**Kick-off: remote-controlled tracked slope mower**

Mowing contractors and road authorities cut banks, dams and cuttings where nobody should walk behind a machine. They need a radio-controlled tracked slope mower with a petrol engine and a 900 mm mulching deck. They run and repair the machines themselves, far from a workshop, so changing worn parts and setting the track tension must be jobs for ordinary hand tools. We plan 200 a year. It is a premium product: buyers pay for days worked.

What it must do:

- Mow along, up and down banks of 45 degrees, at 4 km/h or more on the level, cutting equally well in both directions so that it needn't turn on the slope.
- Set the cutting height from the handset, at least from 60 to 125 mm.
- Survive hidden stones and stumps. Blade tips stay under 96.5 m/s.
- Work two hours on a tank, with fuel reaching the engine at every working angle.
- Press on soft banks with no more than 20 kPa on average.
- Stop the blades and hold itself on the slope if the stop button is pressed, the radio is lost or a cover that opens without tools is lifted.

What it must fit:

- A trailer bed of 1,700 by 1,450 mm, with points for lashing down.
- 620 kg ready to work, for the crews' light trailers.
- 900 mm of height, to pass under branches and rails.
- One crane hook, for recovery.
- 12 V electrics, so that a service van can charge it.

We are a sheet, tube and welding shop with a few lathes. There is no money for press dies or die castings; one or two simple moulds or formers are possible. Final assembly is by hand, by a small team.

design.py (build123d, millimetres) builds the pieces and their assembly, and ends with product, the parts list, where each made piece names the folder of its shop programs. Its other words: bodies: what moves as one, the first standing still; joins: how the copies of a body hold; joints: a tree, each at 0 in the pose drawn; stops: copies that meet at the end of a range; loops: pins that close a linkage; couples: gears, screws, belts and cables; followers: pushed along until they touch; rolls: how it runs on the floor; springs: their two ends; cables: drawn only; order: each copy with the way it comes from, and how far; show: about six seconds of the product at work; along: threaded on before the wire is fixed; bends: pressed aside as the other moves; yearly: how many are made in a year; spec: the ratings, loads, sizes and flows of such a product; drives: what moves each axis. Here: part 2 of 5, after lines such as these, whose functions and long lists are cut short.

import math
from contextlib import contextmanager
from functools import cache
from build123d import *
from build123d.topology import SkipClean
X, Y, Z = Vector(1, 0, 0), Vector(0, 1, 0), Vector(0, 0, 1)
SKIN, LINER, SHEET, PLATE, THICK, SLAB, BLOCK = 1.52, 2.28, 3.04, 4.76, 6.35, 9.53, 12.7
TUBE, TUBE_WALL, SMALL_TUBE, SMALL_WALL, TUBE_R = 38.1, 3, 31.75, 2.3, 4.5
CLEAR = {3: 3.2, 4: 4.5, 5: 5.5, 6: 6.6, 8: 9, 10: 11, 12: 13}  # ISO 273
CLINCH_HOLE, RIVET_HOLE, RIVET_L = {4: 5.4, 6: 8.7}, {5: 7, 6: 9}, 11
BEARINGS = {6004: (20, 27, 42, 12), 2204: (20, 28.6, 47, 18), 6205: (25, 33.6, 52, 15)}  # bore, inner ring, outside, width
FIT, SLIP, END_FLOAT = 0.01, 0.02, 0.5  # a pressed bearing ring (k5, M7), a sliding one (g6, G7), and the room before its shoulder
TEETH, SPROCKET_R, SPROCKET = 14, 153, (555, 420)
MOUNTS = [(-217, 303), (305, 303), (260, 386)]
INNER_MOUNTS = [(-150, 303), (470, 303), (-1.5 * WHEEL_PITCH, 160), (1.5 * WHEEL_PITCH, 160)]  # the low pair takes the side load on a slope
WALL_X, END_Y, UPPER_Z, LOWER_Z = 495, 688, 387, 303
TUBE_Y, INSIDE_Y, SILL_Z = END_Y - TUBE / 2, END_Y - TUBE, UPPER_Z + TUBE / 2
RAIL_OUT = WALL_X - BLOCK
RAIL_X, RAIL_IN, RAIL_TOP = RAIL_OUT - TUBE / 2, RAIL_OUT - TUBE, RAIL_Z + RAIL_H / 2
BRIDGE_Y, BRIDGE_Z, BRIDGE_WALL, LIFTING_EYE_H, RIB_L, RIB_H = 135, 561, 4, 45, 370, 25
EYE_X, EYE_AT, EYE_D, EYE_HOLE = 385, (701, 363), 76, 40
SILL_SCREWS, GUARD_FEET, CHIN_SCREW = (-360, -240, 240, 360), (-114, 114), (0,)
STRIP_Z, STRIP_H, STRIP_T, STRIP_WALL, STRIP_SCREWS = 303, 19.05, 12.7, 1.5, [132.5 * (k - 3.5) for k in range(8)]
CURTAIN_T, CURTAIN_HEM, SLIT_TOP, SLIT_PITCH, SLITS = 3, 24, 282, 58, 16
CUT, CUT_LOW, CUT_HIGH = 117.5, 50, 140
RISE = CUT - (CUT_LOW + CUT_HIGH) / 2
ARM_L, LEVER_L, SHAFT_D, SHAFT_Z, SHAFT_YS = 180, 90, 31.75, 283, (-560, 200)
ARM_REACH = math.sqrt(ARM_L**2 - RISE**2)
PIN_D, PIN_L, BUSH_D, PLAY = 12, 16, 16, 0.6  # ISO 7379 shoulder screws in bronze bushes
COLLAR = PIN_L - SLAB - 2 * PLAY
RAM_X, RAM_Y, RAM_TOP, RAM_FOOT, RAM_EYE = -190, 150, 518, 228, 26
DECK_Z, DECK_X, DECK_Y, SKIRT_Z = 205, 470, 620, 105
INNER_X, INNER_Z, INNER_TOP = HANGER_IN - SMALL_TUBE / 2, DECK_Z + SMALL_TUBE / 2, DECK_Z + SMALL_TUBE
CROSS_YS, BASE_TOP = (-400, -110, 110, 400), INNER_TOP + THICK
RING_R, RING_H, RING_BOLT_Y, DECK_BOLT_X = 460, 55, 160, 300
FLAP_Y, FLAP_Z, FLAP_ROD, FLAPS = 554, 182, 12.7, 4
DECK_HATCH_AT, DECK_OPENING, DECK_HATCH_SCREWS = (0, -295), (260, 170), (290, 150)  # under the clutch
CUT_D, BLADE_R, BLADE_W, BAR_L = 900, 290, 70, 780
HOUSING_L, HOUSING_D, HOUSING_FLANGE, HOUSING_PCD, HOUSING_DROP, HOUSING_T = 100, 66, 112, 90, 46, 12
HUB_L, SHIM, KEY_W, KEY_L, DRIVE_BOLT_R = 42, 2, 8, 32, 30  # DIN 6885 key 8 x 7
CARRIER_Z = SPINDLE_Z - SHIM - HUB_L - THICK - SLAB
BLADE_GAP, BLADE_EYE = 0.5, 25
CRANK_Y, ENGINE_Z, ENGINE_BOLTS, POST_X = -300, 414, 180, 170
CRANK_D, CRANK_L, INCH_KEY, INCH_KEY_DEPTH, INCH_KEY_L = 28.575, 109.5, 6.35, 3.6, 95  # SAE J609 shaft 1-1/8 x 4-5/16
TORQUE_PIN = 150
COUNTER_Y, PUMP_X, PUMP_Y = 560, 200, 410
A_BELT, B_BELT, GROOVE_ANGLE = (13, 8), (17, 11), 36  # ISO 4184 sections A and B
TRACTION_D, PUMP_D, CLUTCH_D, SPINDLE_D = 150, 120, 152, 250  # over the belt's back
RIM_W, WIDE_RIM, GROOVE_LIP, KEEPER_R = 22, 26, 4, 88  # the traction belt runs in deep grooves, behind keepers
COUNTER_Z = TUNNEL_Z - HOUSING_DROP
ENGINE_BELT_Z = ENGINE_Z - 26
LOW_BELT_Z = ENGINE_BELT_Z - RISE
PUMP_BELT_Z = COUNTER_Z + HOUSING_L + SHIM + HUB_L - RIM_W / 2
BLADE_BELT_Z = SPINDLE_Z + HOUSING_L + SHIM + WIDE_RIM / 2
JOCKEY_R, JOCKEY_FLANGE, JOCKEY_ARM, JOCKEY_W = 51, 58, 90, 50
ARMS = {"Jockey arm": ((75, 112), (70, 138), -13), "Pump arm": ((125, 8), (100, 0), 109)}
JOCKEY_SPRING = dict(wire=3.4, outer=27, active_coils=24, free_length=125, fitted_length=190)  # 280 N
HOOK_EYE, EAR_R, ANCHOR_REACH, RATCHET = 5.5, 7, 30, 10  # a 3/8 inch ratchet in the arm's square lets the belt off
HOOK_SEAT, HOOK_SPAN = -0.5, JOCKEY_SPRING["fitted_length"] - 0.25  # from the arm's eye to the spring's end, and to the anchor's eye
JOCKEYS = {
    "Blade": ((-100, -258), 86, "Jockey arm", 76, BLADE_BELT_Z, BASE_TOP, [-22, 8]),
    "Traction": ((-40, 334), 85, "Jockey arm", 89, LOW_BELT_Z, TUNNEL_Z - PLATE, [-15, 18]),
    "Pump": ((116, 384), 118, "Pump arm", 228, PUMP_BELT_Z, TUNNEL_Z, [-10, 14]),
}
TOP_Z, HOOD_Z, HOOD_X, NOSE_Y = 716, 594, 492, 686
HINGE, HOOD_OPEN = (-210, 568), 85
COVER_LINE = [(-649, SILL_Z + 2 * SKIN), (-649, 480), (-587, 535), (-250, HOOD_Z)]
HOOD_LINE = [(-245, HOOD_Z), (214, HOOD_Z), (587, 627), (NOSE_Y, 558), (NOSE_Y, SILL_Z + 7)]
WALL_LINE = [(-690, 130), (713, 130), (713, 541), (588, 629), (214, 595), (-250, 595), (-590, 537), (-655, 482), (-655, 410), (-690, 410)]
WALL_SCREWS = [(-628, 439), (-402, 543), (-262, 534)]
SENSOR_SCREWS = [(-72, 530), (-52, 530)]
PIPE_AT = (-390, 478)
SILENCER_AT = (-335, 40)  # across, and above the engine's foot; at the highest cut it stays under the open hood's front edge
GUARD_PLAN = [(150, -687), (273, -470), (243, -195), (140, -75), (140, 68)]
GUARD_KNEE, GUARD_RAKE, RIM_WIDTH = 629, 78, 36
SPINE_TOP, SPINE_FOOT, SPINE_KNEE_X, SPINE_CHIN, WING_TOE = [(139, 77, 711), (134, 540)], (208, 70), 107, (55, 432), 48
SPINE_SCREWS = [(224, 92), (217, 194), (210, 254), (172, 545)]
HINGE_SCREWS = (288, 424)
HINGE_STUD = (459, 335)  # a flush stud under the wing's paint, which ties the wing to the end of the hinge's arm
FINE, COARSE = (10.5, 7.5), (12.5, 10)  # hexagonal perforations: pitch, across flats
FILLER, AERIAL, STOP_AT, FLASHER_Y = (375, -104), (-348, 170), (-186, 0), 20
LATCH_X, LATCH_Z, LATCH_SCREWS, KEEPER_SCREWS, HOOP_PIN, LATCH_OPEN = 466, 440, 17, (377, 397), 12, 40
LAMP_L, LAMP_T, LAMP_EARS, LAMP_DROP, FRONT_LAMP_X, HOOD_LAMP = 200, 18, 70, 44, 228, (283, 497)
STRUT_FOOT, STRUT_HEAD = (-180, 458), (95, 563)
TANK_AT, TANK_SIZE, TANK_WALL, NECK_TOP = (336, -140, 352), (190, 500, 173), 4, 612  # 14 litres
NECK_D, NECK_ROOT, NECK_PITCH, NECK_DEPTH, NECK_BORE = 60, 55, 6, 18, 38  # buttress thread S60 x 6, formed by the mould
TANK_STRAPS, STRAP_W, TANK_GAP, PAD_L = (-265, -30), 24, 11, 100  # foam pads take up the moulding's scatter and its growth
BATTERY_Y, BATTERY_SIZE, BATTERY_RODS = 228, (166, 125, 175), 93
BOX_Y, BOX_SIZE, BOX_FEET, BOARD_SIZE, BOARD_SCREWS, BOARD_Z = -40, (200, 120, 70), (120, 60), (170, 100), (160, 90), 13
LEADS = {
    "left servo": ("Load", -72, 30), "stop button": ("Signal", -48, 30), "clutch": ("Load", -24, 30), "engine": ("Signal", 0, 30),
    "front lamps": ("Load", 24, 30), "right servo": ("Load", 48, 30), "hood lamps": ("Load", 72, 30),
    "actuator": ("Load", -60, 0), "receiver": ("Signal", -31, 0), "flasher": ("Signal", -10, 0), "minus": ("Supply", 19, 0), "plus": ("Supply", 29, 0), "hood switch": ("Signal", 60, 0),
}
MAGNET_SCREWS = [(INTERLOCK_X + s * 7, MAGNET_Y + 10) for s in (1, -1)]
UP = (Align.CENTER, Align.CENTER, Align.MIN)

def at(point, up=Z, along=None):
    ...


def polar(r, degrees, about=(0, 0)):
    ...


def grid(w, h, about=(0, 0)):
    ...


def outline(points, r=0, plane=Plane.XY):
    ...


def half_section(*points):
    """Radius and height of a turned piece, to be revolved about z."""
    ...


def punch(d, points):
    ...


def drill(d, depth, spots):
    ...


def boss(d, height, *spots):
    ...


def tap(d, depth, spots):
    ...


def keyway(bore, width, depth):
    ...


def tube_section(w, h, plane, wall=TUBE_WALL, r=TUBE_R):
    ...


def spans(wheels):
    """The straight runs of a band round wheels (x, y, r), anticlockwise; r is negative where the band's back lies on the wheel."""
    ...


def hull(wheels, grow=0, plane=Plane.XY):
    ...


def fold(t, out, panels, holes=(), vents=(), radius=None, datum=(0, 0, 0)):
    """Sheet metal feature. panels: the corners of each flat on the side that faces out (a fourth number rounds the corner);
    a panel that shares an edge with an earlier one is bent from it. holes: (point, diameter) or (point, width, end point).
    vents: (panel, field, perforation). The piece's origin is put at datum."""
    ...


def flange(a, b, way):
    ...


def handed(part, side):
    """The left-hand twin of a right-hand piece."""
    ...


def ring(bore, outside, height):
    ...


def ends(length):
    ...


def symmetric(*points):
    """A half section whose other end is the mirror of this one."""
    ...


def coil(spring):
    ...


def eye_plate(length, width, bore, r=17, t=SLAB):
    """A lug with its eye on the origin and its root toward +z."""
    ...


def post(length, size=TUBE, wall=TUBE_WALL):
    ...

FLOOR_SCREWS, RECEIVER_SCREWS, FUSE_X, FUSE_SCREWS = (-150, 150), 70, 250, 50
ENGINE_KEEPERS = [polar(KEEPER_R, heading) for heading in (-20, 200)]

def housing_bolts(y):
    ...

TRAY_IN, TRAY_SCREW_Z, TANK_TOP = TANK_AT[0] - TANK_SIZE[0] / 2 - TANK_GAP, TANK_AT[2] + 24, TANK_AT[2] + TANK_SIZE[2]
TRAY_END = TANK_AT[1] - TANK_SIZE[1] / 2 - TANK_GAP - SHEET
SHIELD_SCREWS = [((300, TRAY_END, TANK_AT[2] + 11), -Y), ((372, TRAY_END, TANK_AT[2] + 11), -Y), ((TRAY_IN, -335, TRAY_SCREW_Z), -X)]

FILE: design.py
@cache
def make_deck_hanger():
    return eye_plate(SHAFT_Z + RISE - INNER_Z + 6, 60, BUSH_D, 16)


@cache
def make_ram_foot():
    reach = RAM_Y - CROSS_YS[2] - SMALL_TUBE / 2
    with BuildPart() as part:
        with BuildSketch(Plane.YZ):
            add(hull([(0, 0, 14), (2 - reach, INNER_TOP - RAM_FOOT - 5, 2), (2 - reach, DECK_Z - RAM_FOOT + 7, 2)]))
            punch(12.3, [(0, 0)])
        extrude(amount=THICK / 2, both=True)
    return part.part


@cache
def make_inner_rail():
    with BuildPart() as part:
        extrude(tube_section(SMALL_TUBE, SMALL_TUBE, Plane.XZ, SMALL_WALL), CROSS_YS[-1] + 25, both=True)
        drill(16, SMALL_TUBE, [(0, s * RING_BOLT_Y, SMALL_TUBE / 2) for s in (1, -1)])
    return part.part


@cache
def make_inner_cross_tube():
    with BuildPart() as part:
        extrude(tube_section(SMALL_TUBE, SMALL_TUBE, Plane.YZ), INNER_X - SMALL_TUBE / 2, both=True)
        drill(16, SMALL_TUBE, [(s * DECK_BOLT_X, 0, SMALL_TUBE / 2) for s in (1, -1)])
    return part.part


@cache
def make_deck_sleeve():
    with BuildPart() as part:  # the deck is bolted on from below, with no nut to hold
        Cylinder(15.875 / 2, SMALL_TUBE, align=UP)
        tap(8, 20, [at((0, 0, 0), -Z)])
    return part.part


@cache
def make_base_plate():
    w = POST_X - 18
    with BuildPart() as part:
        with BuildSketch():
            add(outline([(-104, CROSS_YS[0]), (-w, CROSS_YS[0]), (-w, CROSS_YS[2]), (w, CROSS_YS[2]), (w, -130), (0, -200), (-82, -200), (-82, -280), (-104, -310)], 6))  # open under the clutch
            punch(HOUSING_D + 0.4, [(0, 0)])
            punch(CLEAR[8], housing_bolts(0))
        extrude(amount=THICK)
    return part.part


@cache
def make_engine_post():
    return post(ENGINE_Z - THICK - INNER_TOP, SMALL_TUBE, SMALL_WALL)


@cache
def make_engine_plate():
    y0, y1, w = CROSS_YS[0] - CRANK_Y - 24, CROSS_YS[1] - CRANK_Y + 24, POST_X + 24
    with BuildPart() as part:
        with BuildSketch():
            add(outline([(-w, y0), (w, y0), (w, y1), (w - 60, y1), (70, 125), (-70, 125), (60 - w, y1), (-w, y1)], 10))
            punch(125, [(0, 0)])
            punch(CLEAR[10], grid(ENGINE_BOLTS, ENGINE_BOLTS))
            punch(CLEAR[10], [(TORQUE_PIN, 0)])
            punch(8, ENGINE_KEEPERS)
        extrude(amount=THICK)
    return part.part


# ---------------------------------------------------------------- deck and rotor

RING_BOLTS = grid(2 * INNER_X, 2 * RING_BOLT_Y)
DECK_BOLTS = [(s * DECK_BOLT_X, y) for s in (1, -1) for y in CROSS_YS]
FLAP_SPAN, DECK_BEND = 2 * (DECK_X - SHEET), 3.2


@cache
def make_deck():
    top = [(x, y, DECK_Z) for x, y in ((-DECK_X, -DECK_Y), (DECK_X, -DECK_Y), (DECK_X, DECK_Y), (-DECK_X, DECK_Y))]
    skirts = [[(x, -DECK_Y, DECK_Z), (x, DECK_Y, DECK_Z), (x, DECK_Y, SKIRT_Z + 45), (x, DECK_Y - 60, SKIRT_Z), (x, 60 - DECK_Y, SKIRT_Z), (x, -DECK_Y, SKIRT_Z + 45)] for x in (DECK_X, -DECK_X)]
    holes = [((0, 0, DECK_Z), 96), *(((*p, DECK_Z), CLEAR[8]) for p in RING_BOLTS + DECK_BOLTS), *(((x, y, FLAP_Z), CLEAR[8]) for x, y in grid(2 * DECK_X, 2 * FLAP_Y))]
    holes += [((*p, DECK_Z), CLINCH_HOLE[6]) for p in grid(*DECK_HATCH_SCREWS, DECK_HATCH_AT)]
    with BuildPart() as part:
        fold(SHEET, Z, [top, *skirts], holes, radius=DECK_BEND, datum=(0, 0, DECK_Z))
        with BuildSketch():
            with Locations(DECK_HATCH_AT):
                RectangleRounded(*DECK_OPENING, 30)
        extrude(amount=-SHEET, mode=Mode.SUBTRACT)
    return part.part


@cache
def make_deck_bar():
    """Meets stems and stumps ahead of the flap rod."""
    with BuildPart() as part:
        extrude(tube_section(SMALL_TUBE, SMALL_TUBE, Plane.YZ, SMALL_WALL), FLAP_SPAN / 2 - DECK_BEND, both=True)
    return part.part


@cache
def make_deck_hatch():
    with BuildPart() as part:
        with BuildSketch():
            RectangleRounded(DECK_HATCH_SCREWS[0] + 24, DECK_OPENING[1] + 30, 12)
            punch(CLEAR[6], grid(*DECK_HATCH_SCREWS))
        extrude(amount=SHEET)
    return part.part


@cache
def make_ring_half():
    with BuildPart() as part:
        revolve(half_section((RING_R, 0), (RING_R + LINER, 0), (RING_R + LINER, -RING_H), (RING_R, -RING_H)), Axis.Z, 180)
    return part.part


@cache
def make_ring_lug():
    r = math.hypot(INNER_X, RING_BOLT_Y)
    with BuildPart() as part:
        with BuildSketch():
            add(outline([(r - 16, -15), (RING_R + 10, -30), (RING_R + 10, 30), (r - 16, 15)], 5))
            Circle(RING_R, mode=Mode.INTERSECT)
            punch(CLEAR[8], [(r, 0)])
        extrude(amount=-LINER)
    return part.part


@cache
def make_flap_rod():
    with BuildPart() as part:
        Cylinder(FLAP_ROD / 2, FLAP_SPAN)
        tap(8, 16, ends(FLAP_SPAN))
    return part.part


@cache
def make_flap():
    w, drop = FLAP_SPAN / FLAPS / 2 - 0.5, SKIRT_Z - FLAP_Z
    leaf = [(-w, 17, 12), (w, 17, 12), (w, 17, drop), (-w, 17, drop)]
    with BuildPart() as part:
        fold(LINER, Y, [leaf, *([(x, 17, 12), (x, 17, -30), (x, -12, -16, 6), (x, -12, 12, 10)] for x in (w, -w))], [((x, 0, 0), FLAP_ROD + 0.5) for x in (w, -w)])
    return part.part


@cache
def make_spindle_housing():
    """The upper bearing is pressed in and locates the spindle; the lower one floats."""
    _, _, outside, width = BEARINGS[6205]
    seat, slide, r, rim, top = (outside - FIT) / 2, (outside + SLIP) / 2, HOUSING_D / 2, HOUSING_FLANGE / 2, HOUSING_L
    with BuildPart() as part:
        revolve(half_section((slide + 0.5, 0), (r - 1, 0), (r, 1), (r, HOUSING_DROP), (rim, HOUSING_DROP), (rim, HOUSING_DROP + HOUSING_T), (r, HOUSING_DROP + HOUSING_T), (r, top - 1), (r - 1, top),
                             (seat + 0.5, top), (seat, top - 0.5), (seat, top - width), (22, top - width), (22, width + END_FLOAT), (slide, width + END_FLOAT), (slide, 0.5)), Axis.Z)
        drill(CLEAR[8], HOUSING_T, [(*p, HOUSING_DROP + HOUSING_T) for p in housing_bolts(0)])
    return part.part


SPINDLE_L, KEY_Z, KEY_DEPTH = HOUSING_L + 2 * HUB_L, (HOUSING_L + HUB_L) / 2 + SHIM, 4


@cache
def make_spindle():
    bore, _, _, width = BEARINGS[6205]
    seat, slip, end, face = (bore + FIT) / 2, bore / 2 - 0.01, SPINDLE_L / 2, HOUSING_L / 2
    with BuildPart() as part:
        revolve(symmetric((0, end), (slip - 1, end), (slip, end - 1), (slip, face + 1), (seat, face), (seat, face - width), (15.5, face - width), (31.75 / 2, face - width - 0.4)), Axis.Z)
        with BuildSketch(Plane.YZ.offset(bore / 2 - KEY_DEPTH)):
            with Locations((0, KEY_Z), (0, -KEY_Z)):
                SlotOverall(KEY_L, KEY_W, rotation=90)
        extrude(amount=KEY_DEPTH + 1, mode=Mode.SUBTRACT)
        tap(12, 26, ends(SPINDLE_L))
    return part.part


def hub_bore(bore, z0, z1):
    r = bore / 2 + 0.01
    return (r + 0.5, z1), (r, z1 - 0.5), (r, z0 + 0.5), (r + 0.5, z0)


@cache
def make_blade_hub():
    cup = HUB_L + 10  # the rim overlaps the housing, so that grass can't wrap on the spindle
    with BuildPart() as part:
        revolve(half_section(*hub_bore(25, 0, HUB_L), (43, 0), (44, 1), (44, cup - 1), (43, cup), (HOUSING_D / 2 + 2, cup), (HOUSING_D / 2 + 2, HUB_L)), Axis.Z)
        keyway(25, KEY_W + 0.03, 3.3)
        tap(10, 17, [at((s * DRIVE_BOLT_R, 0, 0), -Z) for s in (1, -1)])
    return part.part


def rotor_holes():
    punch(CLEAR[12], [(0, 0)])
    punch(10.3, [(s * DRIVE_BOLT_R, 0) for s in (1, -1)])


@cache
def make_blade_carrier():
    with BuildPart() as part:
        with BuildSketch():
            add(hull([(-BLADE_R, 0, 30), (0, 0, 40), (BLADE_R, 0, 30), (0, 0, 40)]))
            rotor_holes()
            punch(12.3, [(s * BLADE_R, 0) for s in (1, -1)])
        extrude(amount=SLAB)
    return part.part


BEVEL, BAR_EDGE, BAR_W = 25, 120, 50  # the edges' angle, and the bar's ground length


def grind(a, b, z, t):
    """Bevels the edge from a to b; the metal lies to its left, and rises from z."""
    a, b = Vector(*a, z), Vector(*b, z)
    inward = Z.cross(b - a).normalized() * ((t + 1) / math.tan(math.radians(BEVEL)))
    extrude(Face(Wire.make_polygon([a, a + inward + Z * (t + 1), a + Z * (t + 1)])), (b - a).length, dir=b - a, mode=Mode.SUBTRACT)


def bar_edges():
    return [((s * BAR_W / 2, s * (BAR_L / 2 - BAR_EDGE)), (s * BAR_W / 2, s * (BAR_L / 2 + 5))) for s in (1, -1)]


@cache
def bar_blank():
    w, end, root = BAR_W / 2, BAR_L / 2, BAR_L / 2 - BAR_EDGE
    with BuildPart() as part:
        with BuildSketch():
            add(outline([(48, -40), (48, 40), (w, root - 60), (w, end), (-w, end), (-w, root - 60), (-48, 40), (-48, -40), (-w, 60 - root), (-w, -end), (w, -end), (w, 60 - root)]))
            rotor_holes()
        extrude(amount=THICK)
    return part.part


@cache
def make_shredding_bar():
    blank = bar_blank()
    with BuildPart() as part:
        add(blank)
        for edge in bar_edges():
            grind(*edge, 0.5, THICK)
    return part.part


BLADE_L = round(math.sqrt((CUT_D / 2) ** 2 - (BLADE_W / 2) ** 2) - BLADE_R, 1)
BLADE_DROP = CARRIER_Z - BLADE_GAP - PLATE - CUT
BLADE_EDGE = ((86, -BLADE_W / 2), (BLADE_L + 5, -BLADE_W / 2))


@cache
def blade_blank():
    w, knee, heel = BLADE_W / 2, 40, 76
    root = [(-30, -w, 0, 25), (knee, -w, 0), (knee, w, 0), (-30, w, 0, 25)]
    crank = [(knee, -w, 0), (heel, -w, -BLADE_DROP), (heel, w, -BLADE_DROP), (knee, w, 0)]
    tip = [(heel, -w, -BLADE_DROP), (BLADE_L, -w, -BLADE_DROP), (BLADE_L, w, -BLADE_DROP), (heel, w, -BLADE_DROP)]
    with BuildPart() as part:
        fold(PLATE, Z, [root, crank, tip], [((0, 0, 0), BLADE_EYE + 0.4)], radius=14)
    return part.part


@cache
def make_blade():
    blank = blade_blank()
    with BuildPart() as part:
        add(blank)
        grind(*BLADE_EDGE, 0.5 - BLADE_DROP - PLATE, PLATE)
    return part.part


def flanged_sleeve(bore, d, length, rim, t, lead_in=0):
    with BuildPart() as part:
        revolve(half_section((bore / 2, 0), (d / 2 - 0.5, 0), (d / 2, 0.5), (d / 2, length), (rim / 2, length), (rim / 2, length + t - 1), (rim / 2 - 1, length + t), (bore / 2, length + t)), Axis.Z)
        if lead_in:
            chamfer(part.edges().filter_by(GeomType.CIRCLE).group_by(SortBy.RADIUS)[0], lead_in)
    return part.part


BLADE_BUSH_L, BLADE_BUSH_T = BLADE_GAP + PLATE, 4


@cache
def make_blade_bush():
    return flanged_sleeve(12.5, BLADE_EYE, BLADE_BUSH_L, 37, BLADE_BUSH_T)


# ---------------------------------------------------------------- belt drives


def groove(d, belt, z, lip=0):
    """A V-groove's corners from below; the belt's back lies on d, and the flanks rise by lip beyond it."""
    depth, slope = belt[1] + 4, math.tan(math.radians(GROOVE_ANGLE / 2))
    mouth, floor = belt[0] / 2 + lip * slope, belt[0] / 2 - depth * slope
    return (d / 2 + lip, z - mouth), (d / 2 - depth, z - floor), (d / 2 - depth, z + floor), (d / 2 + lip, z + mouth)


def pulley(d, belt, width, bore, length, key, depth, lip=0, proud=0):
    """The rim lies at the hub's outer end, z = 0, or stands proud of it."""
    r, low, high = d / 2 + lip, -proud, width - proud
    dish = [(r - 24, 0), (r - 20, low)] if proud else []
    with BuildPart() as part:
        revolve(half_section(*hub_bore(bore, 0, length), *dish, (r - 0.5, low), (r, low + 0.5), *groove(d, belt, low + width / 2, lip), (r, high - 0.5), (r - 0.5, high), (25, high), (25, length - 1), (24, length)), Axis.Z)
        keyway(bore, key + 0.03, depth)
    return part.part


ENGINE_HUB_L = 35


@cache
def make_engine_pulley():
    return pulley(TRACTION_D, A_BELT, RIM_W, CRANK_D, ENGINE_HUB_L, INCH_KEY, 3, GROOVE_LIP)


@cache
def make_counter_pulley():
    return pulley(TRACTION_D, A_BELT, RIM_W, 25, HUB_L, KEY_W, 3.3, GROOVE_LIP, COUNTER_Z - SHIM - HUB_L - LOW_BELT_Z + RIM_W / 2)


@cache
def make_pump_drive_pulley():
    return pulley(PUMP_D, A_BELT, RIM_W, 25, HUB_L, KEY_W, 3.3)


@cache
def make_spindle_pulley():
    blank = pulley(SPINDLE_D, B_BELT, WIDE_RIM, 25, HUB_L, KEY_W, 3.3)
    with BuildPart() as part:
        add(blank)
        drill(50, WIDE_RIM, [(*polar(70, 60 * k), WIDE_RIM) for k in range(6)])
    return part.part


ENGINE_KEEPER_L, COUNTER_KEEPER_L = 29, 90


def make_engine_belt_keeper():
    return ring(8.7, 12.7, ENGINE_KEEPER_L)


def make_counter_belt_keeper():
    return ring(8.7, 12.7, COUNTER_KEEPER_L)


def jockey_points(name):
    """The pivot, the pulley's centre, the spring's eye and its anchor."""
    pivot, heading, arm, pull = JOCKEYS[name][:4]
    radius, angle = ARMS[arm][0]
    eye = polar(radius, heading + angle, pivot)
    return pivot, polar(JOCKEY_ARM, heading, pivot), eye, polar(HOOK_SPAN, pull, eye)


def jockey_rise(name):
    """From the face that bears the post to the middle of the arm."""
    belt_z, floor = JOCKEYS[name][4:6]
    return abs(belt_z - floor) - (JOCKEY_W + SLAB) / 2


def sprung_arm(eye, knee, ear):
    tip = polar(*eye)
    elbow = polar(-18, ear, tip)
    with BuildPart() as part:
        with BuildSketch():
            add(hull([(0, 0, 17), (JOCKEY_ARM, 0, 13)]))
            add(hull([(0, 0, 17), (*polar(*knee), 12)]))
            add(hull([(*polar(*knee), 12), (*elbow, EAR_R + 1)]))
            add(hull([(*elbow, EAR_R), (*tip, EAR_R)]))
            punch(BUSH_D, [(0, 0)])
            punch(10, [(JOCKEY_ARM, 0)])
            punch(HOOK_EYE, [tip])
            with Locations(polar(30, knee[1])):
                Rectangle(RATCHET, RATCHET, rotation=knee[1], mode=Mode.SUBTRACT)
        extrude(amount=SLAB / 2, both=True)
    return part.part


@cache
def make_jockey_arm():
    return sprung_arm(*ARMS["Jockey arm"])


@cache
def make_pump_arm():
    return sprung_arm(*ARMS["Pump arm"])


@cache
def jockey_post(name):
    height = jockey_rise(name) - SLAB / 2 - COLLAR - PLAY
    with BuildPart() as part:
        Cylinder(25.4 / 2, height, align=UP)
        if height > 35:
            tap(10, 19, [(0, 0, height)])
        else:
            Hole(5)
    return part.part


@cache
def spring_anchor(name):
    x, top = ANCHOR_REACH, jockey_rise(name) + THICK / 2
    upright = [(x, -20, 0), (x, 20, 0), (x, EAR_R, top - 16), (x, EAR_R, top), (x, -EAR_R, top), (x, -EAR_R, top - 16)]
    ear = [*upright[3:5], (-EAR_R, -EAR_R, top, 6), (-EAR_R, EAR_R, top, 6)]
    with BuildPart() as part:
        fold(THICK, X, [upright, ear], [((0, 0, top), HOOK_EYE)], radius=6.5)
    return part.part


def make_blade_jockey_post():
    return jockey_post("Blade")


def make_blade_spring_anchor():
    return spring_anchor("Blade")


def make_traction_jockey_post():
    return jockey_post("Traction")


def make_traction_spring_anchor():
    return spring_anchor("Traction")


def make_pump_jockey_post():
    return jockey_post("Pump")


def make_pump_spring_anchor():
    return spring_anchor("Pump")


def make_jockey_spring():
    return coil(JOCKEY_SPRING)


def v_belt(section, wheels):
    """wheels: (x, y, r, z) anticlockwise, r at the belt's back."""
    width, height = section
    inner = width / 2 - height * math.tan(math.radians(GROOVE_ANGLE / 2))
    runs = spans([w[:3] for w in wheels])

    def cross_section(point, out, z):
        return Face(Wire.make_polygon([(*polar(r, out, point), z + h) for r, h in ((0, -width / 2), (0, width / 2), (-height, inner), (-height, -inner))]))

    with BuildPart() as part:
        for wheel, onward, (_, _, before), (start, end, out) in zip(wheels, wheels[1:] + wheels[:1], runs[-1:] + runs, runs):
            face, way = cross_section(start, out, wheel[3]), math.copysign(1, wheel[2])
            run = Vector(*end, onward[3]) - Vector(*start, wheel[3])
            revolve(face, Axis((*wheel[:2], 0), -way * Z), way * (out - before) % 360)
            extrude(face, run.length, dir=run)
    return part.part


def on_jockey(name):
    return (*jockey_points(name)[1], -JOCKEY_R, JOCKEYS[name][4])


@cache
def make_blade_belt():
    return v_belt(B_BELT, [(0, CRANK_Y, CLUTCH_D / 2, BLADE_BELT_Z), (0, 0, SPINDLE_D / 2, BLADE_BELT_Z), on_jockey("Blade")])


@cache
def make_traction_belt():
    """Runs level at the middle cutting height and 3 degrees off at the ends of the lift; its jockey takes up 42 mm."""
    return v_belt(A_BELT, [(0, CRANK_Y, TRACTION_D / 2, ENGINE_BELT_Z), (0, COUNTER_Y, TRACTION_D / 2, LOW_BELT_Z), on_jockey("Traction")])


@cache
def make_pump_belt():
    r = PUMP_D / 2
    return v_belt(A_BELT, [(0, COUNTER_Y, r, PUMP_BELT_Z), (-PUMP_X, PUMP_Y, r, PUMP_BELT_Z), (PUMP_X, PUMP_Y, r, PUMP_BELT_Z), on_jockey("Pump")])


def make_jockey_sleeve():
    return ring(10.2, 22, JOCKEY_W)


@cache
def make_jockey_pulley():
    with BuildPart() as part:
        revolve(symmetric((11.2, 6), (20, 6), (22, 2), (JOCKEY_R - 2, 2), (JOCKEY_R - 2, 11), (JOCKEY_FLANGE - 1, 13), (JOCKEY_FLANGE, 11.5), (JOCKEY_R, 9.5)), Axis.Z)
    return part.part


# ---------------------------------------------------------------- walls, covers, guard and hood

SILL = (0, -END_Y, SILL_Z)  # datum of the covers and the guard
CONSOLE = (0, 0, HOOD_Z)  # datum of the console
PIVOT = (0, *HINGE)  # datum of the hood
A, B, C, D, E = (Vector(*p) for p in GUARD_PLAN)


def outward(p, q):
    return (q - p).cross(Z).normalized()


def on_wall(p, q, s, z, inset=0):
    """A point on the guard's wall from p to q; a negative s counts back from q."""
    return (p if s >= 0 else q) + (q - p).normalized() * s + Z * z - outward(p, q) * inset


def mitre(p, q, r, z, first, second):
    """Where the walls p-q and q-r meet, each moved in by its own amount."""
    start, u, n = on_wall(p, q, 0, z, first), (q - p).normalized(), outward(q, r)
    return start + u * (((q - start).dot(n) - second) / u.dot(n))


def height_on(line, y):
    (y0, z0), (y1, z1) = next(leg for leg in zip(line, line[1:]) if leg[0][0] < leg[1][0] and y <= leg[1][0])
    return z0 + (z1 - z0) * (y - y0) / (y1 - y0)


def crossing(p, q, y, z, inset=0):
    start = on_wall(p, q, 0, z, inset)
    return start + (q - p) * ((y - start.Y) / (q - p).Y)

def on_cover(point, lift=0):
    return Vector(point.X, point.Y, height_on(COVER_LINE, point.Y) + lift)


def on_hood(x, y, lift=0):
    return Vector(x, y, height_on(HOOD_LINE, y) + lift)


def flip(point, side=-1):
    return Vector(point) + X * (Vector(point).X * (side - 1))


# Button-head screws of the right-hand guard, each as its place and the way its head faces
GUARD_SCREWS = {
    "front": [(on_wall(A, B, 19, 429), outward(A, B))],
    "rim": [(on_wall(A, B, 77, 691), outward(A, B)), (on_wall(A, B, 186, 700), outward(A, B)), (on_wall(B, C, 138, 700), outward(B, C))],
    "cover": [(on_wall(A, B, 185, 578), outward(A, B)), (on_wall(B, C, 180, 607), outward(B, C))],
    "console": [(on_wall(B, C, -18, 651), outward(B, C))],
    "lid": [(on_wall(C, D, 24, 698), outward(C, D)), (on_wall(C, D, -22, 698), outward(C, D))],
    "top": [(Vector(118, 14, TOP_Z), Z), (on_wall(C, D, 69, TOP_Z, 20), Z)],
}
CLIP_SCREWS = [(Vector(D.X, -10, 633), X), (Vector(-182, -58, HOOD_Z), Z)]  # for the loom's clips, in the right console and in the floor
CONSOLE_FEET = [on_wall(C, D, 132, HOOD_Z + SKIN, 15), on_wall(D, E, 30, HOOD_Z + SKIN, 15)]
SOCKET_AT, KEY_AT, CHOKE_AT = on_wall(C, D, 108, 664), on_wall(C, D, 84, 622), on_wall(C, D, 62, 646)


def through(*kinds):
    return [(p, CLEAR[6]) for kind in kinds for p, _ in GUARD_SCREWS[kind]]


def clinched(*kinds):
    return [(p, CLINCH_HOLE[6]) for kind in kinds for p, _ in GUARD_SCREWS[kind]]


def wall(extra=()):
    centre = (PIPE_AT[0] - ARM_REACH, PIPE_AT[1] - RISE)
    with BuildPart() as part:
        with BuildSketch(Plane.YZ):
            add(outline(WALL_LINE, 8))
            SlotArc(Edge.make_circle(ARM_L, Plane(centre), -16, 16), 36, mode=Mode.SUBTRACT)  # follows the tail pipe through the lift
            punch(CLEAR[10], [(s * TUBE_Y, z) for s in (1, -1) for z in (UPPER_Z, LOWER_Z)])
            punch(CLEAR[12], MOUNTS + INNER_MOUNTS)
            punch(CLEAR[6], WALL_SCREWS)
            punch(50, [SPROCKET])
            punch(18.3, [HINGE])
            if extra:
                punch(CLEAR[4], extra)
        extrude(amount=SHEET)
    return part.part


@cache
def make_right_wall():
    return wall()


@cache
def make_left_wall():
    return wall(SENSOR_SCREWS)


@cache
def make_end_panel():
    w, y, z = EYE_X - 17, -END_Y - SKIN, SILL_Z + SKIN
    face = [(-w, y, z), (w, y, z), (w, y, 318), (-w, y, 318)]
    vents = [(0, [(s * x, y, h) for x, h in ((52, 322.5), (330, 322.5), (353, 369), (78, 369))], FINE) for s in (1, -1)]
    holes = [((x, -TUBE_Y, z), CLEAR[6]) for x in SILL_SCREWS + GUARD_FEET + CHIN_SCREW]
    with BuildPart() as part:
        fold(SKIN, -Y, [face, flange(*face[:2], Y * 36)], holes, vents, datum=SILL)
    return part.part


@cache
def make_curtain():
    top = STRIP_Z + STRIP_H / 2
    slits = [SLIT_PITCH * (k - SLITS / 2 + 0.75) for k in range(SLITS)]  # off centre, so that the second sheet, turned over, covers them
    with BuildPart() as part:
        with BuildSketch(Plane.XZ):
            with Locations((0, top - STRIP_Z)):
                Rectangle(2 * WALL_X - 4, top - CURTAIN_HEM, align=(Align.CENTER, Align.MAX))
            with Locations(*((x, SLIT_TOP - STRIP_Z) for x in slits)):
                Circle(4, mode=Mode.SUBTRACT)
                Rectangle(3, SLIT_TOP, align=(Align.CENTER, Align.MAX), mode=Mode.SUBTRACT)
            punch(CLEAR[6], [(x, 0) for x in STRIP_SCREWS])
        extrude(amount=CURTAIN_T / 2, both=True)
    return part.part


@cache
def make_clamp_strip():
    with BuildPart() as part:
        extrude(tube_section(STRIP_T, STRIP_H, Plane.YZ, STRIP_WALL, STRIP_WALL + 0.5), WALL_X, both=True)
        drill(CLEAR[6], STRIP_T, [at((x, STRIP_T / 2, 0), Y) for x in STRIP_SCREWS])
    return part.part


def engine_cover(vented):
    """The right-hand shape; the left one is vented over the silencer."""
    outer = [Vector(WALL_X, y, z) for y, z in COVER_LINE]
    inner = [crossing(A, B, y, z, SKIN) for y, z in COVER_LINE[:3]] + [on_cover(mitre(A, B, C, 0, SKIN, SKIN)), crossing(B, C, *COVER_LINE[3], SKIN)]
    gap = X * 3  # the foot and the slope pass the wall without touching it
    toe = COVER_LINE[0][1]
    panels = [
        [inner[2], outer[2], outer[3], inner[4], inner[3]],
        [inner[1], outer[1] - gap, outer[2] - gap, inner[2]],
        [inner[0], outer[0], outer[1], inner[1]],
        [inner[0] + X * 6, outer[0] - gap, (WALL_X - 3, -682, toe, 10), (inner[0].X + 6, -682, toe, 10)],
        flange((WALL_X, COVER_LINE[0][0], 424), (WALL_X, COVER_LINE[0][0], 456), Y * 34),
        [on_cover(Vector(WALL_X, -430)), on_cover(Vector(WALL_X, -252)), (WALL_X, -248, 522, 5), (WALL_X, -290, 522), (WALL_X, -330, 532), (WALL_X, -426, 532, 5)],
    ]
    for p, q, s, h in ((A, B, 185, 46), (B, C, 180, 32)):
        panels.append(flange(*(on_cover(on_wall(p, q, s + e, 0, SKIN)) for e in (-16, 16)), Z * h))
    holes = clinched("cover") + [((WALL_X, *p), CLINCH_HOLE[6]) for p in WALL_SCREWS] + [((x, -TUBE_Y, toe), CLEAR[6]) for x in SILL_SCREWS[2:]]
    vents = [(2, [(x, COVER_LINE[0][0], z) for x, z in ((192, 436), (391, 436), (413, 473), (214, 473))], FINE)]
    if vented:
        field = [on_cover(Vector(*p)) for p in ((322, -587), (322, -400), (390, -300), (458, -340), (458, -587))]
        vents += [(0, field, FINE), (1, [field[0], field[-1], on_cover(Vector(458, -600)), on_cover(Vector(390, -628))], FINE)]
    with BuildPart() as part:
        fold(SKIN, Z, panels, holes, vents, datum=SILL)
    return part.part


@cache
def make_right_cover():
    return engine_cover(False)


@cache
def make_left_cover():
    return handed(engine_cover(True), -1)


@cache
def make_guard_front():
    foot, corner = SILL_Z + SKIN, crossing(A, B, A.Y, 0, SKIN)
    w, y = corner.X, A.Y
    face = [(-w, y, foot), (w, y, foot), (w, y, GUARD_KNEE), (-w, y, GUARD_KNEE)]
    brow = [(-100, y, GUARD_KNEE), (100, y, GUARD_KNEE), (73, -656, 686, 6), (-73, -656, 686, 6)]
    returns = [flange(flip(corner + Z * 414, s), flip(corner + Z * 620, s), flip((B - A).normalized() * 32, s)) for s in (1, -1)]
    holes = [(flip(p, s), d) for p, d in clinched("front") for s in (1, -1)] + [((x, -TUBE_Y, foot), CLEAR[6]) for x in GUARD_FEET]
    with BuildPart() as part:
        fold(SKIN, -Y, [face, brow, *returns, flange((-130, y, foot), (130, y, foot), Y * 32)], holes, [(0, [(x, y, z) for x, z in ((-134.4, 421), (137, 421), (137, 618), (-137, 618))], COARSE)], datum=SILL)
    return part.part


@cache
def make_right_cheek():
    top, (toe, knee, brow, rear) = TOP_Z - 2, COVER_LINE
    hem = [crossing(A, B, toe[0] - 3, toe[1] + 1), crossing(A, B, knee[0] - 3, knee[1] + 1), crossing(A, B, brow[0] - 1, brow[1] + 3), on_cover(B, 3)]
    front = [A + Z * (toe[1] + 1), *hem, B + Z * top, on_wall(A, B, GUARD_RAKE, top), A + Z * GUARD_KNEE]
    side = [hem[-1], crossing(B, C, rear[0], rear[1] + 3), C + Z * (rear[1] + 3), C + Z * top, B + Z * top]
    field = [on_wall(A, B, s, z) for s, z in ((84, 685), (238, 685), (238, 590), (135, 590), (40, 520), (38, 605))]
    with BuildPart() as part:
        fold(SKIN, outward(A, B), [front, side], through("front", "rim", "cover", "console"), [(0, field, COARSE)], datum=SILL)
    return part.part


@cache
def make_left_cheek():
    return handed(make_right_cheek(), -1)


@cache
def make_right_rim():
    brow, toe = ([on_wall(A, B, s, z, inset) for inset in (SKIN, RIM_WIDTH)] for s, z in ((GUARD_RAKE, TOP_Z), (3, GUARD_KNEE + 3)))
    top = [brow[0], mitre(A, B, C, TOP_Z, SKIN, SKIN), on_wall(B, C, -2, TOP_Z, SKIN), on_wall(B, C, -2, TOP_Z, RIM_WIDTH), mitre(A, B, C, TOP_Z, RIM_WIDTH, RIM_WIDTH), brow[1]]
    down = (toe[0] - brow[0]).normalized()
    tabs = [
        flange(brow[0] + down * 6, brow[0] + down * 40, down.cross(outward(A, B)) * -27),
        flange(on_wall(A, B, 165, TOP_Z, SKIN), on_wall(A, B, 207, TOP_Z, SKIN), Z * -28),
        flange(on_wall(B, C, 20, TOP_Z, SKIN), on_wall(B, C, -44, TOP_Z, SKIN), Z * -28),
    ]
    with BuildPart() as part:
        fold(SKIN, Z, [top, [*brow, *toe[::-1]], *tabs], clinched("rim"), datum=SILL)
    return part.part


@cache
def make_left_rim():
    return handed(make_right_rim(), -1)


def console_side(controls):
    top, corner = TOP_Z - SKIN, mitre(B, C, D, 0, SKIN, 0)
    slant = [corner + Z * HOOD_Z, D + Z * HOOD_Z, D + Z * top, corner + Z * top]
    side = [D + Z * HOOD_Z, E + Z * HOOD_Z, E + Z * top, D + Z * top]
    tabs = [
        flange(corner + Z * 630, corner + Z * 672, (B - C).normalized() * 32),
        flange(on_wall(D, E, 65, top), on_wall(D, E, 113, top), X * -36),
        flange(on_wall(C, D, 54, top), on_wall(C, D, 84, top), outward(C, D) * -31),
        flange(on_wall(C, D, 116, HOOD_Z), on_wall(C, D, 148, HOOD_Z), outward(C, D) * -26),
        flange(on_wall(D, E, 12, HOOD_Z), on_wall(D, E, 48, HOOD_Z), X * -26),
    ]
    with BuildPart() as part:
        fold(SKIN, outward(C, D), [slant, side, *tabs], through("lid") + clinched("console", "top") + [(p, CLEAR[6]) for p in CONSOLE_FEET] + controls, datum=CONSOLE)
    return part.part


@cache
def make_right_console():
    return console_side([(KEY_AT, 16.2), (CHOKE_AT, 10.2), (CLIP_SCREWS[0][0], CLINCH_HOLE[6])])


@cache
def make_left_console():
    return handed(console_side([(SOCKET_AT, 20.2)]), -1)


FLASHER_SCREWS, FLASHER_SEAT = 50, 10


@cache
def make_console_lid():
    right = [on_wall(D, E, -0.01, TOP_Z, SKIN), mitre(C, D, E, TOP_Z, SKIN, SKIN), on_wall(C, D, 6, TOP_Z, SKIN), Vector(204, -191, TOP_Z), Vector(168, -160, TOP_Z), Vector(60, -104, TOP_Z)]
    tabs = [flange(*(flip(on_wall(C, D, e, TOP_Z, SKIN), s) for e in span), Z * -30) for s in (1, -1) for span in ((10, 44), (-42, -8))]
    holes = [(flip(p, s), d) for p, d in clinched("lid") + through("top") + [((FLASHER_SCREWS, FLASHER_Y, TOP_Z), CLINCH_HOLE[4])] for s in (1, -1)]
    with BuildPart() as part:
        fold(SKIN, Z, [right + [flip(p) for p in right[::-1]], *tabs], holes + [((0, FLASHER_Y, TOP_Z), 14)], datum=CONSOLE)
    return part.part


LOOM_SLOT_Y, LOOM_SLOT = 92, (210, 24)


@cache
def make_console_floor():
    rear = BRIDGE_Y - TUBE / 2
    right = [(185, rear, HOOD_Z), (204, 60, HOOD_Z), (253, -80, HOOD_Z), (258, -190, HOOD_Z), (200, -190, HOOD_Z), (150, -150, HOOD_Z), (60, -104, HOOD_Z)]
    holes = [(flip(p, s), CLINCH_HOLE[6]) for p in CONSOLE_FEET for s in (1, -1)] + [(CLIP_SCREWS[1][0], CLINCH_HOLE[6])] + [((x, rear, BRIDGE_Z), CLEAR[6]) for x in FLOOR_SCREWS]
    holes += [((*p, HOOD_Z), CLEAR[4]) for p in grid(*BOX_FEET, (0, BOX_Y))] + [((*STOP_AT, HOOD_Z), 22.3), ((-LOOM_SLOT[0] / 2, LOOM_SLOT_Y, HOOD_Z), LOOM_SLOT[1], (LOOM_SLOT[0] / 2, LOOM_SLOT_Y, HOOD_Z))]  # IEC 60947-5-1 hole for the stop button
    with BuildPart() as part:
        fold(SHEET, Z, [right + [flip(p) for p in right[::-1]], flange(right[0], flip(right[0]), Z * -48)], holes, radius=3.2, datum=CONSOLE)
    return part.part


def chamfer_z(y):
    (y0, z0), (y1, z1) = HOOD_LINE[2:4]
    return z0 + (z1 - z0) * (y - y0) / (y1 - y0)


RIDGE = [Vector(SPINE_TOP[0]), Vector(*SPINE_TOP[1], chamfer_z(SPINE_TOP[1][1]))]
FLANK = (RIDGE[0] - RIDGE[1]).cross(Vector(*SPINE_FOOT, HOOD_Z) - RIDGE[1]).normalized()


def on_flank(y, z, out=0):
    """A point of the spine's sloping side, or that far outboard of it."""
    return Vector(RIDGE[0].X - (FLANK.Y * (y - RIDGE[0].Y) + FLANK.Z * (z - RIDGE[0].Z)) / FLANK.X + out, y, z)


def hood_normal(y):
    return X.cross(on_hood(0, y + 1) - on_hood(0, y)).normalized()


def under_wing(y):
    return on_flank(y, height_on(HOOD_LINE, y) - SKIN / hood_normal(y).Z)


@cache
def make_spine():
    shoulder, knee, chin = on_flank(*HOOD_LINE[2]), Vector(SPINE_KNEE_X, *HOOD_LINE[3]), Vector(SPINE_CHIN[0], NOSE_Y, SPINE_CHIN[1])
    panels = [[*right, *(flip(p) for p in right[::-1])] for right in (RIDGE, [RIDGE[1], shoulder, knee], [knee, chin])]
    with BuildPart() as part:
        fold(SKIN, Z, panels, datum=PIVOT)
    return part.part


@cache
def make_right_flank():
    along = (RIDGE[1] - RIDGE[0]).normalized()
    up = X.cross(along)
    eaves = [on_flank(p.Y, p.Z) for p in (RIDGE[0] - up * SKIN, RIDGE[1] - along * 4 - up * SKIN)]
    hem = [under_wing(y) for y in (SPINE_FOOT[1], HOOD_LINE[1][0] - 6, HOOD_LINE[1][0] + 6, 565)]
    feet = [flange(a, b, X * 30) for a, b in (hem[:2], (hem[2] + (hem[3] - hem[2]) * 0.02, hem[3]))]
    lip = flange(*eaves, X * -16)  # spot-welded under the spine's top: a lap for a bend
    field = [eaves[0] + along * 3 + (hem[0] - eaves[0]).normalized() * 6.5, eaves[1] - along * 3, on_flank(556, 631), on_flank(214, 602), on_flank(78, 602)]
    with BuildPart() as part:
        fold(SKIN, FLANK * math.copysign(1, FLANK.X), [[*eaves, on_flank(582, chamfer_z(582) - 3), *hem[::-1]], *feet, lip], [(on_hood(*p), CLINCH_HOLE[6]) for p in SPINE_SCREWS], [(0, field, (*FINE, along))], datum=PIVOT)
    return part.part


@cache
def make_left_flank():
    return handed(make_right_flank(), -1)


def wing(openings):
    outer = [Vector(HOOD_X, y, z) for y, z in HOOD_LINE]
    waist, shoulder = on_flank(*HOOD_LINE[1], 2), on_flank(*HOOD_LINE[2], 2)
    knee, chin = Vector(SPINE_KNEE_X + 1, *HOOD_LINE[3]), Vector(WING_TOE, *HOOD_LINE[4])
    panels = [
        [outer[1], outer[2], shoulder, waist],
        [outer[0], outer[1], waist, on_flank(SPINE_FOOT[1], HOOD_Z, 2), (260, -78, HOOD_Z), (270, HOOD_LINE[0][0], HOOD_Z, 8)],
        [outer[2], outer[3], knee, shoulder],
        [outer[3], outer[4], chin, knee],
        flange(chin + X * 12, outer[4] - X * 6, Y * -16),
        flange(on_hood(HOOD_X, 222), on_hood(HOOD_X, 560), Z * -20),
    ]
    vents = [
        (0, [on_hood(*p) for p in ((240, 305), (337, 243), (436, 300), (436, 442), (337, 502), (240, 440))], FINE),
        (2, [(x, y, chamfer_z(y)) for x, y in ((360, 656), (450, 656), (456, NOSE_Y), (348, NOSE_Y))], FINE),
        (3, [(x, NOSE_Y, z) for x, z in ((124, 445), (405, 445), (452, 535), (452, 558), (348, 558), (326, 518), (163, 518))], FINE),
    ]
    holes = [(on_hood(*p), CLEAR[6]) for p in SPINE_SCREWS + [(x, HINGE[0]) for x in HINGE_SCREWS]] + [(on_hood(*HINGE_STUD), 6)]
    holes += [((LATCH_X + s * LATCH_SCREWS, NOSE_Y, LATCH_Z - 8), CLINCH_HOLE[4]) for s in (1, -1)]
    with BuildPart() as part:
        fold(SKIN, Z, panels, holes + openings, vents, datum=PIVOT)
    return part.part


@cache
def make_right_wing():
    return wing([((*FILLER, HOOD_Z), 132)])


@cache
def make_left_wing():
    x, y = AERIAL
    return handed(wing([((-x, y - 2, HOOD_Z), 12, (-x, y + 30, HOOD_Z))]), -1)


EAR_X, HINGE_REACH = RAIL_OUT + THICK, HINGE_STUD[1] + 15


def hinge(magnet=()):
    z, (y, low), rear = HOOD_Z - SKIN, HINGE, STRUT_HEAD[0] + 14
    normal = hood_normal(HINGE_REACH)
    knee = HOOD_LINE[1][0] + SKIN * math.tan(math.radians(normal.get_angle(Z)) / 2)  # under the wing's fold
    top = [(EAR_X, y - 22, z), (EAR_X, rear, z), (EAR_X - 14, rear, z), (EAR_X - 14, knee, z), (EAR_X - 46, knee, z), (EAR_X - 46, y + 22, z, 8), (HINGE_SCREWS[0] - 12, y + 22, z, 5), (HINGE_SCREWS[0] - 12, y - 22, z, 5)]
    tongue = [top[4], top[3], *((*(on_hood(x, HINGE_REACH) - normal * SKIN), 5) for x, _, _ in top[3:5])]
    ear = [top[0], top[1], (EAR_X, rear, low - 18, 8), (EAR_X, y - 22, low - 18, 12)]
    holes = [*(((x, y, z), 6) for x in HINGE_SCREWS), *(((*p, z), 4) for p in magnet), ((EAR_X, *HINGE), CLEAR[8]), ((EAR_X, *STRUT_HEAD), 6), (on_hood(*HINGE_STUD), CLEAR[6])]
    with BuildPart() as part:
        fold(THICK, Z, [top, ear, tongue], holes, radius=6.5, datum=PIVOT)
    return part.part


@cache
def make_right_hinge():
    return hinge(MAGNET_SCREWS)


@cache
def make_left_hinge():
    return handed(hinge(), -1)


HOOD_BUSH_L, HOOD_BUSH_T = WALL_X + SHEET + 0.4 - EAR_X, 3


@cache
def make_hood_bush():
    return flanged_sleeve(8.5, 18, HOOD_BUSH_L, 36, HOOD_BUSH_T)


@cache
def make_lamp_carrier():
    rise = HOOD_LAMP[1] - LAMP_DROP - UPPER_Z
    with BuildPart() as part:
        with BuildSketch(Plane.XZ):
            RectangleRounded(2 * LAMP_EARS + 24, rise + 24, 6)
            RectangleRounded(2 * LAMP_EARS - 30, rise - 16, 6, mode=Mode.SUBTRACT)
            punch(CLEAR[6], [(s * LAMP_EARS, -rise / 2) for s in (1, -1)])
            punch(CLINCH_HOLE[6], [(s * LAMP_EARS, rise / 2) for s in (1, -1)])
        extrude(amount=SHEET)
    return part.part


TANK_R, CAP_PLAY, NECK_AT = 16, 0.4, (FILLER[0] - TANK_AT[0], FILLER[1] - TANK_AT[1])


def neck_thread(turns, play=0):
    """The ridge of the buttress thread, rising from z = 0; with play, the cap's groove."""
    root, crest = NECK_ROOT / 2 - 0.5, NECK_D / 2 + play
    with BuildPart() as part:
        path = Edge.make_helix(NECK_PITCH, turns * NECK_PITCH, root)
        sweep(half_section((root, -0.5 - play), (crest, -play), (crest, 1.2 + play), (root, 3.6 + play)), path, is_frenet=True)
    return part.part


def tank_body(inset=0):
    thread = neck_thread(2)
    with BuildPart() as part:
        with Locations((0, 0, inset)):
            Box(*(size - 2 * inset for size in TANK_SIZE), align=UP)
        fillet(part.edges(), TANK_R - inset)
        boss(NECK_ROOT - 2 * inset, NECK_TOP - TANK_AT[2] - 100 - inset, (*NECK_AT, 100))
        fillet(part.edges().filter_by(GeomType.CIRCLE).sort_by_distance((*NECK_AT, TANK_SIZE[2] - inset))[0], 6 + inset)
        if not inset:
            with Locations(Location((*NECK_AT, NECK_TOP - TANK_AT[2] - NECK_DEPTH), (0, 0, 90))):
                add(thread)
    return part.part


OUTLET, OUTLET_HOLE = (-20, 0), 14
VENTS, VENT_HOLE = [(-60, -215), (60, 215)], 22  # at opposite corners, so that one stands above the fuel on a slope


@cache
def make_tank():
    outside, inside = tank_body(), tank_body(TANK_WALL)
    with BuildPart() as part:
        add(outside)
        add(inside, mode=Mode.SUBTRACT)
        drill(NECK_BORE, 2 * TANK_WALL, [(*NECK_AT, NECK_TOP - TANK_AT[2])])
        drill(OUTLET_HOLE, 2 * TANK_WALL, [(*OUTLET, TANK_SIZE[2])])
        drill(VENT_HOLE, 2 * TANK_WALL, [(*p, TANK_SIZE[2]) for p in VENTS])
    return part.part


STRAP_TOP = TANK_TOP + TANK_GAP + SKIN


@cache
def make_heat_shield():
    """Stands round the tank's corner by the exhaust, with air behind it."""
    x, y, low, high = TRAY_IN - SKIN, TRAY_END - SKIN, TANK_AT[2] + 4, TANK_TOP - 5
    face = [(x, y, low), (400, y, low), (400, y, high, 10), (x, y, high)]
    side = [(x, y, low), (x, -285, low), (x, -285, high, 10), (x, y, high)]
    with BuildPart() as part:
        fold(SKIN, -Y, [face, side], [(p, CLEAR[6]) for p, _ in SHIELD_SCREWS], datum=TANK_AT)
    return part.part


@cache
def make_tank_strap():
    x0, x1, w = TRAY_IN - SKIN, 2 * TANK_AT[0] - TRAY_IN + SKIN, STRAP_W / 2
    line = [(x0, TRAY_SCREW_Z - 12), (x0, STRAP_TOP), (x1, STRAP_TOP), (x1, RAIL_TOP + SKIN), (RAIL_X + 12, RAIL_TOP + SKIN)]
    panels = [[(a, -w, b), (c, -w, d), (c, w, d), (a, w, b)] for (a, b), (c, d) in zip(line, line[1:])]
    with BuildPart() as part:
        fold(SKIN, -X, panels, [((x0, 0, TRAY_SCREW_Z), CLEAR[6]), ((RAIL_X, 0, RAIL_TOP), CLEAR[6])], radius=3, datum=(TANK_AT[0], 0, STRAP_TOP))
    return part.part


@cache
def make_tank_pad():
    """Foam 15 thick, as it sits, squeezed between the tank and its tray or strap."""
    with BuildPart() as part:
        Box(PAD_L, STRAP_W, TANK_GAP, align=UP)
    return part.part


@cache
def make_battery_clamp():
    with BuildPart() as part:
        with BuildSketch():
            SlotCenterToCenter(2 * BATTERY_RODS, 26)
            punch(CLEAR[6], [(s * BATTERY_RODS, 0) for s in (1, -1)])
        extrude(amount=PLATE)
    return part.part


@cache
def make_battery_frame():
    w, d, _ = BATTERY_SIZE
    with BuildPart() as part:
        with BuildSketch():
            RectangleRounded(2 * BATTERY_RODS + 20, d + 16, 8)
            RectangleRounded(w + 0.6, d + 0.6, 2.5, mode=Mode.SUBTRACT)
            punch(CLEAR[6], [(s * BATTERY_RODS, 0) for s in (1, -1)])
        extrude(amount=PLATE)
    return part.part


BOARD_T = 2.4  # stiff enough for the fuses to be pushed in


@cache
def make_controller_board():
    with BuildPart() as part:
        with BuildSketch():
            Rectangle(*BOARD_SIZE)
            punch(CLEAR[3], grid(*BOARD_SCREWS))
            punch(3, [(LEADS["actuator"][1] + s * 10.9, -3.2) for s in (1, -1)])  # for the pegs of the lift's header
        extrude(amount=BOARD_T)
    return part.part


# ---------------------------------------------------------------- bought units

BANKS = (-90 + 42, -90 - 42)  # headings of the two cylinders
SHAFT_SHOULDER, CLUTCH_FOOT = ENGINE_BELT_Z - ENGINE_Z - RIM_W / 2 + ENGINE_HUB_L, BLADE_BELT_Z - ENGINE_Z - WIDE_RIM / 2
CLUTCH_TOP = SHAFT_SHOULDER - ENGINE_HUB_L
STARTER, ENGINE_PLUG, FUEL_PUMP = (163, 45), (-128, 95, 150), (185, -60, 190)


def block(size, *spots, r=0, align=UP):
    with BuildPart() as part:
        Box(*size, align=align)
        if r:
            fillet(part.edges(), r)
    with Locations(*spots):
        add(part.part)


@cache
def make_engine_block():
    """Origin on the crankshaft in the SAE J609 mounting face."""
    with BuildPart() as part, SkipClean():
        revolve(half_section((0, 0), (118, 0), (128, 30), (128, 62), (132, 62), (132, 72), (122, 72), (118, 236), (0, 236)), Axis.Z)
        boss(34, 40, *grid(ENGINE_BOLTS, ENGINE_BOLTS))
        for heading in BANKS:
            bank = at((0, 0, 150), (*polar(1, heading), 0), Z)
            block((92, 92, 160), bank * Pos(0, 0, 100), r=20)
            block((112, 98, 22), bank * Pos(0, 0, 254), r=6)
            block((92, 74, 36), bank * Pos(0, 0, 268), r=12)  # rocker cover
            boss(20, 30, bank * at((-46, 0, 235), -X))  # exhaust port
        block((84, 170, 66), (0, -200, 170), r=10)  # carburettor and manifold
        boss(44, 40, (0, -245, 132))
        boss(70, 165, (*STARTER, 70))
        block((50, 50, 40), (*STARTER, 196), (STARTER[0] - 30, STARTER[1], 90), r=4)
        boss(76, 80, at((-110, 20, 110), -X))  # oil filter
        block((50, 40, 26), ENGINE_PLUG, (FUEL_PUMP[0] - 25, *FUEL_PUMP[1:]), r=3, align=Align.CENTER)
        block((70, 40, 20), (-100, 72, 150), (125, -60, 190), align=Align.CENTER)
        drill(10, 24, [at(p, -Z) for p in grid(ENGINE_BOLTS, ENGINE_BOLTS)])
        drill(35.2, 60, [at((0, 0, 0), -Z)])
        with Locations(*(at((0, 0, 150), (*polar(1, heading), 0), Z) * Pos(0, 0, 140 + 12 * k) for heading in BANKS for k in range(10))):
            Box(126, 112, 3)  # cooling fins
    return part.part


def on_crown(half, low, high, degrees):
    """A point of the air cleaner lid's section, a flattened half ellipse."""
    x, z = polar(1, degrees)
    return half * math.copysign(abs(x) ** 0.7, x), low + (high - low) * z**0.7


def hood_section(y, half, low, high):
    with BuildSketch(Plane.XZ.offset(-y)) as sketch:
        with BuildLine():
            Spline((half, low), *(on_crown(half, low, high, 15 * k) for k in range(1, 12)), (-half, low))
            Line((-half, low), (half, low))
        make_face()
    return sketch.sketch


CLEANER_LID = [(-50, 140, 240, 310), (-165, 146, 256, 324), (-225, 139, 265, 328), (-285, 124, 271, 327), (-312, 112, 272, 318)]  # y, half width, foot, top
FAN_HOUSING_R, FAN_RING_R, FAN_RING_Z, SCREEN_R, SCREEN_Z, SCREEN_TOP = 152, 132, 310, 118, 335, 363.5


@cache
def make_engine_shroud():
    seam, half, low, high = CLEANER_LID[1]
    with BuildPart() as part:
        with BuildSketch(Plane.XZ):
            with BuildLine():
                Polyline((FAN_RING_R + 3, FAN_RING_Z), (FAN_RING_R, FAN_RING_Z), (SCREEN_R + 6, SCREEN_Z), (0, SCREEN_Z), (0, 236), (FAN_HOUSING_R, 236), (FAN_HOUSING_R, 278))
                RadiusArc((FAN_HOUSING_R, 278), (FAN_RING_R + 3, FAN_RING_Z), -40)
            make_face()
        revolve(axis=Axis.Z)
        with Locations(*(Rot(Z=36 * k) * Pos(FAN_RING_R, 0, FAN_RING_Z + 2.5) for k in range(-1, 7))):
            Box(24, 54, 3, mode=Mode.SUBTRACT)  # air slots under the ring
        drill(11, 18, [(*polar(FAN_RING_R - 1, 90), SCREEN_Z)])  # pocket of the ring's screw
        loft([hood_section(*row) for row in CLEANER_LID])
        extrude(outline([(-299, 330), (-320, 330), (-320, 264), (-314, 264)], plane=Plane.YZ), 150, both=True, mode=Mode.SUBTRACT)  # the lid's nose leans back
        for angle in (28, 38, 142, 152):  # ribs along the lid's flanks
            with BuildLine(mode=Mode.PRIVATE) as rib:
                Spline(*((x, y - 1, z - 1.2) for y, *row in CLEANER_LID[1:4] for x, z in [on_crown(*row, angle)]))
            with BuildSketch(Plane(rib.line @ 0, z_dir=rib.line % 0)):
                Circle(2.2)
            sweep(path=rib.wire())
        extrude(hood_section(seam, half + 9, low + 1, high + 9) - hood_section(seam, half - 4, low, high - 4), 2, dir=-Y, mode=Mode.SUBTRACT)  # seam between lid and housing
        extrude(outline([(-52, -294), (52, -294), (70, -172), (-70, -172)], 8, Plane.XY.offset(300)), 31, taper=4)  # panel for the label
        extrude(outline([(-44, -287), (44, -287), (56, -196), (-56, -196)], 5, Plane.XY.offset(330)), 2, mode=Mode.SUBTRACT)
        block((190, 170, 44), (0, -212, 236), r=8)
        for s in (1, -1):  # the lid's two knobs, each in a scallop
            drill(36, 30, [(s * 88, -268, 340)])
            boss(28, 6, (s * 88, -268, 309))
            block((8, 26, 16), (s * 88, -268, 311), r=3)
    return part.part


@cache
def make_fan_screen():
    base, top, rim, hub = SCREEN_Z, SCREEN_TOP - 1, SCREEN_R, 28
    with BuildPart() as part:
        with BuildSketch(Plane.XZ):
            with BuildLine():
                Polyline((hub, top), (0, top), (0, base), (rim, base), (rim, base + 3))
                RadiusArc((rim, base + 3), (hub, top), -300)
            make_face()
            with Locations(*((hub + 5 + 7.3 * k, base + 2) for k in range(12))):
                Rectangle(4.5, 40, align=(Align.CENTER, Align.MIN), mode=Mode.SUBTRACT)
        revolve(axis=Axis.Z)
        with BuildPart(mode=Mode.PRIVATE) as rib:
            extrude(outline([(hub - 3, base + 1), (rim - 1, base + 1), (rim - 1, base + 3), (88, top - 13.5), (58, top - 5.5), (hub - 3, top - 0.3)], plane=Plane.XZ), 1.5, both=True)
        with PolarLocations(0, 12):
            add(rib.part)
        boss(2 * hub - 4, 1, (0, 0, top))
    return part.part


@cache
def make_silencer():
    (can_x, can_z), (pipe_y, pipe_z) = SILENCER_AT, (PIPE_AT[0] - CRANK_Y, PIPE_AT[1] - ENGINE_Z)
    ports = [(*polar(235, heading), 74) for heading in BANKS]
    with BuildPart() as part:
        with BuildLine():
            FilletPolyline((*ports[0][:2], 44), (105, -295, 44), (-175, -295, 44), (can_x, -235, 44), (can_x, -170, 44), radius=30)
        with BuildSketch(Plane((*ports[0][:2], 44), z_dir=Vector(105, -295) - Vector(*ports[0][:2]))):
            Circle(14)
        sweep()
        boss(24, 125, at((*ports[1][:2], 44), Vector(-0.1, -1, 0)))
        for port in ports:
            block((40, 40, 48), (*port[:2], 26), r=6)
        boss(100, 265, at((can_x, -180, can_z), Y))
        boss(32, WALL_X - 1 + can_x, at((can_x, pipe_y, pipe_z), -X))  # tail pipe
        drill(28, 100, [at((1 - WALL_X, pipe_y, pipe_z), -X)])
    return part.part


CRANK_KEY_Z = -54
CRANK_THREAD, CRANK_PITCH, CRANK_BOLT_L, CRANK_TAPPED = 11.11, 1.27, 38.1, 32  # 7/16-20 UNF
